**Kick-off: hose bibb valve for boats and house walls**

Boatbuilders and plumbers want a compact outdoor tap for washing down. It screws onto a supply pipe and takes a garden hose. We plan 20,000 a year. Factory cost is to stay under $9.

**It must fit**
- Supply: 1/2-14 NPT male pipe, standing square out of a deck or wall.
- Hose: 3/4-11.5 NH coupling, up to 35 mm across.
- Mounting pad: 46 mm round, with two existing No. 6 trim-head screws 33.2 mm apart, either side of the pipe.
- Bright chrome fittings beside it, which it must match.

**Size and mass**
- At most 85 mm off the mounting surface and 65 mm from the pipe's centre line, at any setting.
- At least 15 mm for gloved fingers between the surface and both the hand control and the hose coupling.
- At most 250 g.

**Duty**
- Fresh washing water, not for drinking, at up to 8.6 bar and 70 °C. Salt spray outside.
- At least 15 L/min, fully open, with 1 bar across the valve.
- Any flow can be set, and the setting stays. A flick of the hand must not slam it shut and hammer the pipes.
- Shutting against full pressure takes at most 60 N at the fingers.
- It survives a 4 N m twist on the control, a 200 N knock on the control's edge towards the body, and a 300 N sideways pull on the hose.
- The owner can cure a drip or a weep with a spanner and a screwdriver, with the valve still on its pipe.

**Maker**
A small brass-fittings works. Lathe time is its bottleneck, and tooling money for the whole product is $30,000.

**Design reasoning**

**What the water and the hand demand**

The sealing circle will be about 10 mm across, so 8.6 bar pushes on the closure with 78.5 mm² × 0.86 MPa = 68 N. Squeezing rubber tight adds perhaps 200 N. The bigger loads come from people: the 4 N m twist, the knock and the hose pull.

**Shutting without hammer**

1. *A screw-down valve.* A ball valve is compact, but it shuts in a quarter turn, which is the flick that the brief forbids. Here a rubber washer on a screwed stem closes onto a ring seat. The stem lifts 6 mm at 1.5 mm a turn, so shutting takes four turns. The lead angle on a 14 mm mean diameter is 2°, far below the friction angle of about 6° for greased brass, so pressure cannot move the setting.

2. *An 8.5 mm port.* The water turns twice, as in a globe valve, so I assume a discharge coefficient of 0.38. At 1 bar, 56.7 mm² × 14.1 m/s × 0.38 gives 18 L/min. A 7 mm port would give 12. The port is drilled 1.5 mm past the nominal back of the partition, so a casting that is slightly off still gets the full bore.

**Keeping fingers off the deck**

3. *The stem rises 20° from the mounting surface.* It crosses the inlet axis 29.8 mm up. With the stem parallel to the deck, a 56.8 mm wheel would clear it by 29.8 − 28.4 = 1.4 mm. At 45° the open wheel would reach 85 mm, the whole limit. At 20° the gap is 17 mm and the open height 73 mm.

4. *The spout leans 60° from the inlet axis, away from the wheel.* A spout parallel to the deck at stem height would leave only 12 mm under a 35 mm coupling. One pointing straight out would make the hose bend over. The chosen spout holds the coupling more than 30 mm clear.

**One body, no bonnet**

5. *The stem's thread is cut in the body's neck.* A separate bonnet would add about 10 mm for its hexagon, gasket and thread run-out. That takes the open reach from 57 to about 66 mm, past the limit, and costs another turned and plated piece.

6. *The body is sand-cast brass CC754S.* A forging cannot form the two rooms on either side of the partition; two sand cores can. The barrel wall and the partition are 2.8 mm thick. The seat, stem thread and neck thread are cut in one chucking, so they run true. Inlet and spout take one chucking each.

7. *The pipe thread is full to 15.4 mm.* A wrench-tight pipe enters 13.6 mm, which leaves one turn for aiming the spout. A 25.4 mm hexagon above the flange takes the spanner. The 41.3 mm flange takes the screws. The hose pull acts 19.2 mm off the inlet axis, so its twist puts 300 × 19.2 / 33.2 = 173 N on each screw. The hose thread is 14.3 mm long, the full length in ASME B1.20.7, and has 5.5 turns at full height. A 6.1 mm thread would have only 1.8, and a coupling that lets go at 8.6 bar and 70 °C can scald someone. The bore inside the thread is 19.8 mm; at 17.5 mm the valve would be 7 g heavier and pass 250 g.

**A seat that stops on rubber**

8. *The seat ring enters the stem's cup.* The ring is 10.2 mm across at its crest and the cup 12 mm. A hard hand can go about 2.5 mm past the normal shut position before brass meets brass. The washer is EPDM, which suits water at 70 °C. The M3 screw that holds it has a nylon patch against working loose.

**A stem seal that the owner can tighten**

9. *Cone packing under a nut.* An O-ring needs no adjustment, but once it weeps it must be replaced. Packing is cured by a small turn of the nut, which has 1.4 mm of thread left for this. The rubber's 967 mm³ fills a 910 mm³ gland, and most of the surplus goes into the free thread and chamfers.

10. *A 316 stainless support washer lies under the packing.* It is also the opening stop: the shoulder of the stem's thread meets it, and the full gland and the nut back it. A 4 N m twist pushes there with about 1.3 kN, taking a friction of 0.2.

**A wheel that wet hands can turn**

11. *56.8 mm across sixteen lobes.* Shutting takes about 1.2 N m: 0.5 in the thread and 0.7 where rubber rubs on the seat. That is 1200 / 28.4 = 42 N at the fingers. A 35 mm wheel would need 69 N.

12. *Die-cast zinc, dished, with eight windows.* A solid disc of this outline, about 55 mm across and 7 mm deep, would weigh 110 g. The dish and windows halve that; without them the valve would pass 250 g. The die makes the lobes and the socket to size, so the wheel takes no lathe time.

13. *A tapered square joins wheel and stem.* The socket's floor stays 1 mm off the stem's tip, so the wheel screw wedges the flats together without backlash. At the hub's mouth the square is 7.7 mm across, round a 3.3 mm hole. Taking only the circle within the flats, 4 N m gives 47 MPa.

**Making 20,000 a year**

- Body: sand cast, turned at three ends, drilled, polished, chromed.
- Stem: C360 bar, turned in two chuckings, square milled two flats at a time, chromed.
- Packing nut: 22.2 mm (7/8 in) hexagon bar in C360, turned from both ends, chromed.
- Handwheel: zinc die casting with draft along the pull, tumbled, coppered, chromed.
- Seat washer: cut from rubber sheet.
- Packing: compression moulded EPDM.
- Support washer: pierced and blanked from strip.
- Bought, all in 316 stainless: M3 × 8 patched screw, M4 × 10 screw, M4 toothed lock washer.

**Putting it together**

1. Screw the seat washer into the stem's cup.
2. Grease the stem with silicone, which spares EPDM, and wind it into the neck.
3. Add the support washer, packing and nut. Tighten the nut with the valve part open.
4. Push on the wheel, then fit the lock washer and wheel screw.
5. Pressure-test shut for the seat, then open with the spout capped for body and packing.

**Check against the brief**

| Target | Verdict |
|---|---|
| Pipe, pad and screws | Met: 1/2-14 NPT; 41.3 mm flange on the 46 mm pad; 3.6 mm holes 33.2 mm apart |
| Hose thread | Met: 26.6 × 2.209 mm, 14.3 mm long |
| 85 mm height, 65 mm reach | Met: 73 and 57 mm, fully open |
| 15 mm finger room | Met: 17 mm at the wheel when shut, over 30 at the coupling |
| 250 g | Not shown. It comes to 248 g: 241 g with the threads drawn plain, and about 7 g for their ridges. Cast walls 0.1 mm too thick would add about 3 g; first castings to be weighed, and the body or wheel lightened to cover their spread |
| Chrome match | Met: body, nut, stem and wheel are chromed; the wheel screw and its washer are stainless |
| 8.6 bar | Body met by calculation: 0.86 × 8.25 / 1.1 = 6.5 MPa at the neck's thinnest wall, where sand-cast CC754S yields at about 80; seals to be tested |
| 70 °C fresh water, salt spray | To be tested |
| 15 L/min | To be tested; estimate 18 |
| Setting stays, no slam | Met: 2° lead, four turns |
| 60 N at the fingers | To be tested; estimate 42 before packing drag |
| 4 N m twist | Stem met: 47 MPa, against a shear yield of about 100 for half-hard C360; wheel socket, seat rubber and opening stop to be tested |
| 200 N knock | To be tested; about 115 MPa in the stem, 90 in the spokes if three share it |
| 300 N hose pull | Body met, at about 20 MPa above the flange against the same 80 MPa yield; coupling's grip to be tested |
| Owner repair | Met: one spanner, one screwdriver; the wheel may need a tap to free it from its taper |
| $9, and $30,000 of tooling | Not costed; served by the one-piece body, unmachined wheel and stock hexagon. Before release the maker must price the parts and tools, and time the seven lathe chuckings for 20,000 a year |

Weak spots:

- Machining leaves 1.8 mm of wall at the neck's thread relief and 1.1 mm round the support washer.
- The seat ring is also thin, and its outside is as cast. A shifted core thins one side, which wears the washer sooner, so first castings need checking. This stays open: if the cores shift too far, the ring must be cast thicker and its outside turned in the same chucking as the seat.
- These brasses are for fresh water. Sea water needs CC752S for the body and CW602N for the stem.

design.py (build123d, millimetres) builds the pieces and their assembly, and ends with product, the parts list, where each made piece names the folder of its shop programs. Its other words: bodies: what moves as one, the first standing still; joints: a tree, each at 0 in the pose drawn; holds_by: the pair that keeps a setting, or hand, or load; stops: copies that meet at the end of a range; order: each copy with the way it comes from, and how far; show: about six seconds of the product at work; stands: false if it is held, hung or bolted down; mounted: what a wall, door or bench holds; yearly: how many are made in a year; spec: the ratings, loads, sizes and flows of such a product.

FILE: design.py
"""Chrome-plated brass sillcock: 1/2 in female pipe inlet, 3/4 in hose outlet. It is drawn shut."""
from math import cos, radians, sin, sqrt, tan

from build123d import *


# Inlet end of the body; heights from the mounting face
FLANGE_D, FLANGE_T, FLANGE_EDGE = 41.3, 1.6, 0.5
MOUNT_R, MOUNT_D, MOUNT_SINK = 16.6, 3.6, 5.4  # two holes for No. 6 screws with small trim heads
COLLAR_D = 25.2
HEX_AF, HEX_FROM, HEX_TO, HEX_CORNER = 25.4, 5.6, 9.7, 1.5  # wrench flats, as cast
SLEEVE_D, SLEEVE_TOP_D, SLEEVE_TO, SLEEVE_STEP = 24.8, 24.2, 16.2, 0.3
BARREL_D, BARREL_FROM = 22.8, 18.3  # where a narrow band above the sleeve necks in, and the barrel begins to swell
PIPE_D, PIPE_BORE, PIPE_PITCH, PIPE_TAPER = 21.22, 18.32, 1.814, 1 / 16  # 1/2-14 NPT female to ASME B1.20.1: root and crest at the face
PIPE_DEPTH, PIPE_BORE_DEPTH, PIPE_MOUTH = 15.4, 19, 21.8  # full thread for a wrench-tight pipe (13.6) and one turn more

# Barrel and spout: round sections between a back line and a throat line, as (x, z)
SPOUT_X, SPOUT_Z, SPOUT_LEAN, SPOUT_D, SPOUT_BLEND = 12.9, 49.8, 60, 17, 2
BACK = [(-11.8, 24), (-12, 32), (-11.3, 40.5), (-6, 47.3), (1.4, 52.8)]
THROAT = [(11.7, 23.5), (11.7, 29.5), (11.1, 34.3), (10.7, 38), (12.4, 41)]
SECTIONS = 12
HOSE_D, HOSE_ROOT, HOSE_PITCH, HOSE_FLAT, HOSE_LENGTH = 26.6, 24.1, 2.209, 0.35, 14.6  # 3/4-11.5 NH male, 14.3 long to ASME B1.20.7
HOSE_EDGE_D, HOSE_BACK, HOSE_START = 23.8, 0.3, -1.5
WALL, MOUTH_D, MOUTH_FROM = 2.8, 19.8, 5
INLET_CORE, NECK_CORE, CORE_ROUND, STOCK = 14.2, 10.5, 0.6, 1.5

# Neck and seat; stations run out along the stem from where it crosses the inlet's axis
STEM_Z, STEM_RISE = 29.8, 20
NECK_D, NECK_BLEND, NECK_END = 19, 3.5, 24.5
NECK_THREAD, NECK_PITCH, RELIEF_D, RELIEF_FROM, RELIEF_TO = 20, 1, 18.6, 17.8, 19.2  # M20 x 1
STEM_THREAD, STEM_PITCH, NECK_BORE, BORE_THREAD_FROM = 15, 1.5, 13.6, 4.5  # M15 x 1.5
SEAT_AT, SEAT_D, SEAT_ROUND, PORT_D, LIFT = 2.2, 10.2, 0.5, 8.5, 6
SEAT_FOOT, SEAT_SHOULDER, SEAT_SLOPE = 11, 0.4, 30  # the seat enters the stem's cup, so that only rubber stops the stem
FLOOR_DROP, ROOF_RISE = 9.2, 6.5  # the partition's legs, below and above the stem's axis

# Seals
SEAL_D, SEAL_T, SEAL_HOLE, SEAL_SQUEEZE, SEAL_CLAMP = 12, 3, 3.2, 0.4, 0.3  # pressed in by the seat and by its screw
SUPPORT_SEAT, SUPPORT_PLAY, SUPPORT_HOLE, SUPPORT_T = 16.5, 0.2, 9.1, 1.2
PACKING_D, PACKING_CONE, PACKING_SQUEEZE, PACKING_GRIP = 18, 2, 0.6, 1  # its volume is the gland's

# Packing nut; heights from its open end
NUT_AT, NUT_TURN, NUT_AF, NUT_LENGTH, NUT_HEX, NUT_NOSE_D, NUT_HOLE = 19.7, 36.5, 22.2, 12.5, 5.1, 13, 9  # 7/8 in flats
NUT_BORE, NUT_THREAD_DEPTH, NUT_BORE_DEPTH, GLAND_D, GLAND_DEPTH = 19, 6.2, 7.4, 15, 9.4  # 1.4 of thread is left for take-up

# Stem; heights from the rim of its cup
SHANK_D = NUT_HOLE - 0.15
TIP_D, TIP_LENGTH = 7.6, 1.5  # leads the packing on
HEAD_D, HEAD_LENGTH, CUP_DEPTH, WAIST_D, WAIST_TO = 13.4, 3, 2, 12.6, 5
SQUARE, SQUARE_TAPER, SQUARE_LENGTH, SQUARE_RUN_OUT = 6.5, 4, 9, 3  # at the tip; the wheel screw draws the socket tight on the taper
SEAL_SCREW, SEAL_SCREW_LENGTH, SEAL_DRILL, SEAL_TAP_DEPTH = 3, 8, 2.5, 6.5  # M3
WHEEL_SCREW, WHEEL_SCREW_LENGTH, WHEEL_DRILL, WHEEL_TAP_DEPTH = 4, 10, 3.3, 8  # M4
TAP_ROOM, TAP_SINK = 2, 0.2  # drilled beyond each tap, and countersunk round it

# Handwheel; depths from its front
WHEEL_AT, WHEEL_TURN, DOME_R = 48, 12, 125
SPOKES, SPOKE_W, SPOKE_BACK = 8, 4.2, 3.9
LOBES, LOBE_AT, LOBE_R, VALLEY_R = 16, 22.6, 5.8, 3
RIM_INSIDE, RIM_SLOPE, RIM_BACK, RIM_ROUND = 21.2, 2.6, 8.6, 2.4
WINDOW_REACH, WINDOW_MIDDLE, WINDOW_ROUND, WINDOW_BULGE, WINDOW_EDGE = 23.4, 21.4, 1.7, 5, 0.4
HUB_D, HUB_LENGTH, HUB_ROUND, DRAFT = 15, 11.4, 0.8, 2.5
WEB_T, SOCKET_DRAW, SOCKET_ROUND, SCREW_HOLE = 2, 1, 0.4, 4.5  # the socket's floor stays clear of the stem's tip
WASHER_D, WASHER_HOLE, WASHER_T, WASHER_TEETH = 8, 4.3, 0.5, 8  # DIN 6797 A, M4

PORT_TO = -WALL - STOCK  # the port is drilled at full size past the partition's cast back
SEAL_AT = SEAT_AT - SEAL_SQUEEZE
STEM_AT = SEAL_AT + SEAL_T - CUP_DEPTH
STEM_LENGTH = WHEEL_AT - WEB_T - SOCKET_DRAW - STEM_AT
SQUARE_SLOPE = tan(radians(SQUARE_TAPER))
PACKING_T = NUT_AT + GLAND_DEPTH - NECK_END + PACKING_SQUEEZE
SUPPORT_AT = NECK_END - SUPPORT_T
SHOULDER = SUPPORT_AT - LIFT - STEM_AT
NUT_CORNERS = NUT_AF / cos(radians(30))
DOME_CENTRE = -sqrt(DOME_R**2 - (HUB_D / 2) ** 2)
OPEN = 360 * LIFT / STEM_PITCH
NECK = Plane(Location((0, 0, STEM_Z), (0, STEM_RISE - 90, 0)))
SPOUT = Plane(Location((SPOUT_X, 0, SPOUT_Z), (0, SPOUT_LEAN, 0)))

# Turned outlines, as (diameter, height)
PIPE_ROOT, PIPE_CREST = ([(d, 0), (d - depth * PIPE_TAPER, depth)] for d, depth in ((PIPE_D, PIPE_DEPTH), (PIPE_BORE, PIPE_BORE_DEPTH)))
HOSE_END = [(HOSE_EDGE_D, HOSE_BACK), (HOSE_D, HOSE_BACK + 1.4), (HOSE_D, HOSE_LENGTH - 0.8), (HOSE_EDGE_D, HOSE_LENGTH)]
NECK_TIP = [(NECK_D, RELIEF_FROM - 0.2), (RELIEF_D, RELIEF_FROM), (RELIEF_D, RELIEF_TO), (NECK_THREAD, RELIEF_TO + 1),
            (NECK_THREAD, NECK_END - 0.6), (NECK_THREAD - 1.2, NECK_END)]
SEAT_BOSS = [(SEAT_FOOT, -1), *[(SEAT_D - 2 * rise * tan(radians(SEAT_SLOPE)), SEAT_AT + rise) for rise in (-SEAT_SHOULDER, STOCK)]]
NUT_BACK = [(NUT_AF - 0.2, 0), (NUT_CORNERS + 0.2, 1.1)]
NUT_NOSE = [(NUT_CORNERS + 0.2, NUT_HEX), (NUT_NOSE_D, NUT_LENGTH)]
GLAND = [(NUT_BORE, NUT_BORE_DEPTH), (GLAND_D, GLAND_DEPTH)]
PACKING = [(PACKING_D, 0), (PACKING_D, PACKING_T - PACKING_CONE), (PACKING_D - 2 * PACKING_CONE, PACKING_T)]
STEM = [(HEAD_D, 0), (HEAD_D, HEAD_LENGTH), (WAIST_D, HEAD_LENGTH), (WAIST_D, WAIST_TO), (HEAD_D, WAIST_TO), (STEM_THREAD, WAIST_TO + 0.9),
        (STEM_THREAD, SHOULDER - 0.9), (HEAD_D, SHOULDER), (SHANK_D, SHOULDER), (SHANK_D, STEM_LENGTH - TIP_LENGTH), (TIP_D, STEM_LENGTH)]


def turned(outline, plane=Plane.XY, mode=Mode.ADD):
    """Revolves an outline of (diameter, height) points about the plane's normal."""
    points = [(0, outline[0][1]), *outline, (0, outline[-1][1])]
    section = Face(Wire.make_polygon([plane.from_local_coords((d / 2, 0, z)) for d, z in points]))
    return revolve(section, Axis(plane.origin, plane.z_dir), mode=mode)


def barrel(inset=0):
    """The barrel that bends into the spout, or the room inside it."""
    back, throat = (Edge.make_spline([(side * BARREL_D / 2, 0, BARREL_FROM), *[(x, 0, z) for x, z in line],
                                      SPOUT.from_local_coords((side * SPOUT_D / 2, 0))], tangents=[(0, 0, 1), SPOUT.z_dir])
                    for side, line in ((-1, BACK), (1, THROAT)))
    with BuildPart() as part:
        for t in (k / SECTIONS for k in range(SECTIONS + 1)):
            across = (throat @ t - back @ t).normalized()
            a = back @ t + across * inset / across.cross(back % t).length
            b = throat @ t - across * inset / across.cross(throat % t).length
            with BuildSketch(Plane((a + b) / 2, across, across.rotate(Axis.Y, -90))):
                Circle((b - a).length / 2)
        loft()
    return part.part


def body_skin():
    """The outside of the casting, between its three machined ends."""
    with BuildPart() as part:
        add(barrel())
        turned([(NECK_D, 0), (NECK_D, RELIEF_FROM - 0.2)], NECK)
        fillet(part.edges(Select.NEW), NECK_BLEND)
        turned([(SPOUT_D - 3, -0.5), (HOSE_EDGE_D, HOSE_BACK)], SPOUT)
        fillet(part.edges(Select.NEW), SPOUT_BLEND)
        turned([(SLEEVE_D, HEX_TO), (SLEEVE_TOP_D, SLEEVE_TO), (SLEEVE_TOP_D - 2 * SLEEVE_STEP, SLEEVE_TO + SLEEVE_STEP), (BARREL_D, BARREL_FROM)])
        with BuildPart():
            with BuildSketch(Plane.XY.offset(FLANGE_T)) as band:
                RegularPolygon(HEX_AF / 2, 6, major_radius=False)
                fillet(band.vertices(), HEX_CORNER)
            extrude(amount=HEX_TO - FLANGE_T)
            turned([(SLEEVE_D + 6, 0), (SLEEVE_D + 6, HEX_TO - 0.8), (SLEEVE_D, HEX_TO)], mode=Mode.INTERSECT)
    return part.part


def waterway():
    """The two cored rooms, on either side of the partition and its raised seat."""
    with BuildPart() as part:
        add(barrel(WALL))
        with BuildSketch(Plane(NECK.origin, NECK.x_dir, -NECK.y_dir)):
            with BuildLine():
                FilletPolyline((-FLOOR_DROP, NECK_END), (-FLOOR_DROP, -WALL / 2), (ROOF_RISE, -WALL / 2), (ROOF_RISE, -NECK_END), radius=WALL)
                offset(amount=WALL / 2)
            make_face()
        extrude(amount=BARREL_D, both=True, mode=Mode.SUBTRACT)
        fillet(part.edges(Select.NEW), CORE_ROUND)
        turned(SEAT_BOSS, NECK, Mode.SUBTRACT)
        turned([(NECK_CORE, SEAT_AT + 2), (NECK_CORE, NECK_END)], NECK)
        turned([(INLET_CORE, 0), (INLET_CORE, SLEEVE_TO), (BARREL_D - 2 * WALL, BARREL_FROM)])
        turned([(SPOUT_D - 2 * WALL, 0), (MOUTH_D, MOUTH_FROM), (MOUTH_D, HOSE_LENGTH)], SPOUT)
    return part.part


def hose_groove():
    """One turn of the hose thread's 60 degree groove."""
    root, top = HOSE_ROOT / 2, HOSE_D / 2 + 0.1
    half = HOSE_FLAT / 2 + (top - root) * tan(radians(30))
    with BuildPart() as part:
        with BuildSketch(Plane.XZ):
            Polygon((root, -HOSE_FLAT / 2), (top, -half), (top, half), (root, HOSE_FLAT / 2), align=None)
        sweep(path=Edge.make_helix(HOSE_PITCH, HOSE_PITCH, root), is_frenet=True)
    return part.part


def make_body():
    with BuildPart() as part:
        add(body_skin())
        with BuildSketch(Plane.XY.offset(FLANGE_T)):
            Circle(FLANGE_D / 2)
            Circle(COLLAR_D / 2, mode=Mode.SUBTRACT)
        extrude(amount=HEX_FROM - FLANGE_T, mode=Mode.SUBTRACT)
        with BuildPart() as flange:
            turned([(FLANGE_D, 0), (FLANGE_D, FLANGE_T)])
            fillet(flange.edges().filter_by(GeomType.CIRCLE), FLANGE_EDGE)
        turned(NECK_TIP, NECK)
        turned(HOSE_END, SPOUT)
        add(waterway(), mode=Mode.SUBTRACT)
        # Pipe thread, its tapered bore and its countersink
        for outline in (PIPE_ROOT, PIPE_CREST, [(PIPE_MOUTH, 0), (PIPE_BORE, (PIPE_MOUTH - PIPE_BORE) / 2)]):
            turned(outline, mode=Mode.SUBTRACT)
        # Port, seat with its rounded lip, stem thread and the support washer's recess
        turned([(PORT_D, PORT_TO), (PORT_D, SEAT_AT), (NECK_BORE, SEAT_AT), (NECK_BORE, BORE_THREAD_FROM), (STEM_THREAD, BORE_THREAD_FROM),
                (STEM_THREAD, SUPPORT_AT), (SUPPORT_SEAT, SUPPORT_AT), (SUPPORT_SEAT, NECK_END)], NECK, Mode.SUBTRACT)
        fillet(part.edges().sort_by_distance(NECK.from_local_coords((0, 0, SEAT_AT)))[0], SEAT_ROUND)
        with Locations((0, -MOUNT_R, FLANGE_T), (0, MOUNT_R, FLANGE_T)):
            CounterSinkHole(MOUNT_D / 2, MOUNT_SINK / 2, FLANGE_T, 90)
        for turn in range(8):
            add(SPOUT * Pos(0, 0, HOSE_START + turn * HOSE_PITCH) * hose_groove(), mode=Mode.SUBTRACT)
    return part.part


def window():
    """The drafted opening between two spokes, about the X axis."""
    corner = Vector(WINDOW_REACH, SPOKE_W / 2).rotate(Axis.Z, -180 / SPOKES)
    tip = SPOKE_W / 2 / sin(radians(180 / SPOKES))
    with BuildPart() as part:
        with BuildSketch(Plane.XY.offset(-RIM_BACK)) as outline:
            Polygon((tip, 0), (corner.X, corner.Y), (WINDOW_MIDDLE, 0), (corner.X, -corner.Y), align=None)
            by_reach = outline.vertices().sort_by(Axis.X)
            fillet([by_reach[0], *by_reach[2:]], WINDOW_ROUND)
            fillet(outline.vertices().sort_by_distance((WINDOW_MIDDLE, 0))[0], WINDOW_BULGE)
        extrude(amount=RIM_BACK + 1, taper=DRAFT)
    return part.part


def make_handwheel():
    with BuildPart() as part:
        # Lobed rim with a domed front
        with BuildSketch() as rim:
            Circle(LOBE_AT)
            with PolarLocations(LOBE_AT, LOBES, 180 / LOBES):
                Circle(LOBE_R)
            fillet(rim.vertices(), VALLEY_R)
        extrude(amount=-RIM_BACK)
        with Locations((0, 0, DOME_CENTRE)):
            Sphere(DOME_R, rotation=(90, 0, 0), mode=Mode.INTERSECT)
        fillet([e for e in part.edges() if (e @ 0).length > LOBE_AT and abs((e % 0).Z) < 0.5], RIM_ROUND)
        # Dish behind the spokes, round the hub
        hub_root = HUB_D / 2 + (HUB_LENGTH - SPOKE_BACK) * tan(radians(DRAFT))
        turned([(HUB_D, -HUB_LENGTH), (2 * hub_root, -SPOKE_BACK)])
        with BuildSketch(Plane.XZ) as dish:
            Polygon((HUB_D / 2, -HUB_LENGTH), (hub_root, -SPOKE_BACK), (RIM_INSIDE, -SPOKE_BACK), (RIM_INSIDE + RIM_SLOPE, -RIM_BACK),
                    (RIM_INSIDE + RIM_SLOPE, -HUB_LENGTH), align=None)
            fillet(dish.vertices().group_by(Axis.Y)[-1], HUB_ROUND)
        revolve(axis=Axis.Z, mode=Mode.SUBTRACT)
        fillet(part.edges().group_by(Axis.Z)[0], HUB_ROUND)
        with PolarLocations(0, SPOKES, 180 / SPOKES):
            add(window(), mode=Mode.SUBTRACT)
        dome = part.faces().filter_by(GeomType.SPHERE).sort_by(SortBy.AREA)[-1]
        fillet([e for wire in dome.inner_wires() for e in wire.edges() if e.length < LOBE_AT], WINDOW_EDGE)
        # Tapered square socket and screw hole
        with BuildSketch(Plane.XY.offset(-WEB_T)):
            floor = SQUARE - 2 * SOCKET_DRAW * SQUARE_SLOPE
            RectangleRounded(floor, floor, SOCKET_ROUND)
        extrude(amount=-HUB_LENGTH, taper=-SQUARE_TAPER, mode=Mode.SUBTRACT)
        Hole(SCREW_HOLE / 2)
    return part.part


def make_packing_nut():
    with BuildPart() as part:
        with BuildSketch():
            RegularPolygon(NUT_AF / 2, 6, major_radius=False)
        extrude(amount=NUT_LENGTH)
        turned(NUT_BACK + NUT_NOSE, mode=Mode.INTERSECT)
        # Thread, conical gland and the stem's guide
        turned([(NECK_THREAD, 0), (NECK_THREAD, NUT_THREAD_DEPTH), (NUT_BORE, NUT_THREAD_DEPTH), *GLAND,
                (NUT_HOLE, GLAND_DEPTH), (NUT_HOLE, NUT_LENGTH)], mode=Mode.SUBTRACT)
    return part.part


def make_stem():
    with BuildPart() as part:
        turned(STEM)
        turned([(SEAL_D, 0), (SEAL_D, CUP_DEPTH)], mode=Mode.SUBTRACT)
        # Tapered square; its flats run out in the cutter's radius
        for side in (Plane.XZ, Plane.YZ):
            with BuildSketch(side):
                with BuildLine():
                    flat = Line((SQUARE / 2, STEM_LENGTH), (SQUARE / 2 + SQUARE_LENGTH * SQUARE_SLOPE, STEM_LENGTH - SQUARE_LENGTH))
                    run_out = JernArc(flat @ 1, flat % 1, SQUARE_RUN_OUT, 90)
                    Polyline(run_out @ 1, ((run_out @ 1).X, STEM_LENGTH), flat @ 0)
                make_face()
                mirror(about=Plane.YZ)
            extrude(amount=SHANK_D, both=True, mode=Mode.SUBTRACT)
        with Locations(Location((0, 0, CUP_DEPTH), (180, 0, 0))):
            CounterSinkHole(SEAL_SCREW / 2, SEAL_SCREW / 2 + TAP_SINK, SEAL_TAP_DEPTH, 90)
            Hole(SEAL_DRILL / 2, SEAL_TAP_DEPTH + TAP_ROOM)
        with Locations((0, 0, STEM_LENGTH)):
            CounterSinkHole(WHEEL_SCREW / 2, WHEEL_SCREW / 2 + TAP_SINK, WHEEL_TAP_DEPTH, 90)
            Hole(WHEEL_DRILL / 2, WHEEL_TAP_DEPTH + TAP_ROOM)
    return part.part


def make_packing():
    """Cone packing at its free size; the nut squeezes it onto the neck's rim and the shank until it fills the gland."""
    with BuildPart() as part:
        turned(PACKING)
        Hole((SHANK_D - PACKING_GRIP) / 2)
    return part.part


def ring(outside, hole, thickness):
    with BuildPart() as part:
        with BuildSketch():
            Circle(outside / 2)
            Circle(hole / 2, mode=Mode.SUBTRACT)
        extrude(amount=thickness)
    return part.part


def make_seat_washer():
    return ring(SEAL_D, SEAL_HOLE, SEAL_T)


def make_support_washer():
    return ring(SUPPORT_SEAT - SUPPORT_PLAY, SUPPORT_HOLE, SUPPORT_T)


def make_wheel_washer():
    """Toothed lock washer, pressed flat."""
    with BuildPart() as part:
        add(ring(WASHER_D, WASHER_HOLE, WASHER_T))
        with PolarLocations(WASHER_D / 2, WASHER_TEETH):
            Box(2, 1.2, 2 * WASHER_T, mode=Mode.SUBTRACT)
    return part.part


def screw(d, length, head_d, head_h, rim_h):
    """A bought truss head screw with a cross recess, to JIS B 1111."""
    with BuildPart() as part:
        with BuildSketch(Plane.XZ) as section:
            with BuildLine():
                Polyline((0, head_h), (0, -length), (d / 2, -length), (d / 2, 0), (head_d / 2, 0), (head_d / 2, rim_h))
                TangentArc((0, head_h), (head_d / 2, rim_h), tangent=(1, 0))
            make_face()
            fillet(section.vertices().group_by(Axis.X)[-1], 0.3)
        revolve(axis=Axis.Z)
        for side in (Plane.XZ, Plane.YZ):
            with BuildSketch(side):
                Polygon((-0.55 * d, head_h), (-0.15 * d, 0.5), (0.15 * d, 0.5), (0.55 * d, head_h), align=None)
            extrude(amount=0.12 * d, both=True, mode=Mode.SUBTRACT)
        turned([(0.28 * d, 0.5), (0.6 * d, head_h)], mode=Mode.SUBTRACT)
    return part.part


def make_wheel_screw():
    return screw(WHEEL_SCREW, WHEEL_SCREW_LENGTH, head_d=9, head_h=2.5, rim_h=0.9)  # the standard's head is 8.9 to 9.4 across


def make_seat_screw():
    return screw(SEAL_SCREW, SEAL_SCREW_LENGTH, head_d=6.9, head_h=1.9, rim_h=0.8)


def on_stem(station, turn=WHEEL_TURN):
    return NECK.location * Location((0, 0, station), turn)


if __name__ == "__main__":
    assembly = Compound(children=[
        Location() * make_body(),  # Body-1
        on_stem(STEM_AT) * make_stem(),  # Stem-1
        on_stem(SEAL_AT) * make_seat_washer(),  # Seat washer-1
        on_stem(SEAL_AT + SEAL_CLAMP) * Rot(180, 0, 0) * make_seat_screw(),  # Seat screw-1
        on_stem(SUPPORT_AT) * make_support_washer(),  # Support washer-1
        on_stem(NECK_END) * make_packing(),  # Packing-1
        on_stem(NUT_AT, NUT_TURN) * make_packing_nut(),  # Packing nut-1
        on_stem(WHEEL_AT) * make_handwheel(),  # Handwheel-1
        on_stem(WHEEL_AT) * make_wheel_washer(),  # Wheel washer-1
        on_stem(WHEEL_AT + WASHER_T) * make_wheel_screw(),  # Wheel screw-1
    ])


def thread(male, d, pitch, start, end, plane=Plane.XY):
    return {"male": male, "d": d, "pitch": pitch, "from": plane.from_local_coords((0, 0, start)), "to": plane.from_local_coords((0, 0, end))}


OUT = NECK.z_dir
product = {
    "name": "Chrome-plated brass sillcock",
    "yearly": 20000,

    "pieces": {
        "Body": {"folder": "body", "material": "brass CC754S", "finish": "chrome",  # for sea water the grade is CC752S, which keeps its zinc
                 "threads": [thread(False, PIPE_D, PIPE_PITCH, 0, PIPE_DEPTH), thread(True, NECK_THREAD, NECK_PITCH, RELIEF_TO, NECK_END, NECK),
                             thread(False, STEM_THREAD, STEM_PITCH, BORE_THREAD_FROM, SUPPORT_AT, NECK)]},
        "Stem": {"folder": "stem", "material": "brass C360", "finish": "chrome",  # for sea water the grade is CW602N
                 "threads": [thread(True, STEM_THREAD, STEM_PITCH, WAIST_TO, SHOULDER)]},
        "Packing nut": {"folder": "packing_nut", "material": "brass C360", "finish": "chrome",
                        "threads": [thread(False, NECK_THREAD, NECK_PITCH, 0, NUT_THREAD_DEPTH)]},
        "Handwheel": {"folder": "handwheel", "material": "zinc", "finish": "chrome"},
        "Seat washer": {"folder": "seat_washer", "material": "rubber EPDM", "finish": "black rubber"},
        "Packing": {"folder": "packing", "material": "rubber EPDM", "finish": "black rubber"},
        "Support washer": {"folder": "support_washer", "material": "stainless steel 316", "finish": "stainless steel"},
        "Seat screw": {"bought": f"cross-recessed truss head screw M{SEAL_SCREW} x {SEAL_SCREW_LENGTH} with nylon locking patch", "material": "stainless steel 316",
                       "finish": "stainless steel", "threads": [thread(True, SEAL_SCREW, 0.5, 0, -SEAL_SCREW_LENGTH)]},
        "Wheel washer": {"bought": f"toothed lock washer DIN 6797 A for M{WHEEL_SCREW}", "material": "stainless steel 316", "finish": "stainless steel"},
        "Wheel screw": {"bought": f"cross-recessed truss head screw M{WHEEL_SCREW} x {WHEEL_SCREW_LENGTH}", "material": "stainless steel 316",
                        "finish": "stainless steel", "threads": [thread(True, WHEEL_SCREW, 0.7, 0, -WHEEL_SCREW_LENGTH)]},
    },
    "bodies": {"body": ["Body-1", "Support washer-1", "Packing-1", "Packing nut-1"],
               "stem": ["Stem-1", "Seat washer-1", "Seat screw-1", "Handwheel-1", "Wheel washer-1", "Wheel screw-1"]},
    "joints": [{"name": "valve", "type": "screw", "on": "body", "moves": "stem", "at": NECK.origin, "axis": OUT, "pitch": STEM_PITCH,
                "range": [0, OPEN], "holds_by": ["Packing-1", "Stem-1"]}],
    "stops": [{"joint": "valve", "at": 0, "between": ["Seat washer-1", "Body-1"]},  # a soft stop: a hard hand turns on into the rubber
              {"joint": "valve", "at": OPEN, "between": ["Stem-1", "Support washer-1"]}],  # the full gland and the nut back the washer
    "order": [{"put": ["Body-1"]},
              {"group": "stem", "steps": [{"put": ["Stem-1"]},
                                          {"put": ["Seat washer-1"], "from": -OUT, "travel": 10},
                                          {"put": ["Seat screw-1"], "from": -OUT, "travel": 15}]},
              *[{"put": [copy], "from": OUT, "travel": 35} for copy in
                ("@stem", "Support washer-1", "Packing-1", "Packing nut-1", "Handwheel-1", "Wheel washer-1", "Wheel screw-1")]],
    "show": [{"move": {"valve": OPEN}, "seconds": 3}, {"move": {"valve": 0}, "seconds": 3}],
    "stands": False,
    "mounted": ["Body-1"],  # on the supply pipe; the installer's two screws keep it from turning
    "spec": {"grams": 241,
             "mates": [["Body-1", "1/2 NPT"], ["Body-1", "3/4-11.5 NH"]],
             "loads": [{"in": "Body-1", "bar": 8.6},
                       {"joint": "valve", "newton_metres": 4},  # a hand's full twist
                       {"on": "Handwheel-1", "newtons": 200, "way": -OUT, "at": NECK.from_local_coords((LOBE_AT + 2, 0, WHEEL_AT - 3))},  # a knock on the rim
                       {"on": "Body-1", "newtons": 300, "way": [0, -1, 0], "at": SPOUT.from_local_coords((0, -HOSE_ROOT / 2, HOSE_LENGTH / 2))}],  # a tug on the hose
             "flows": [{"of": "water", "bar": 8.6, "in": [0, 0, PIPE_DEPTH], "out": SPOUT.origin,
                        "open": {"valve": OPEN}, "shut": {"valve": 0}, "bore": 8}]},
}
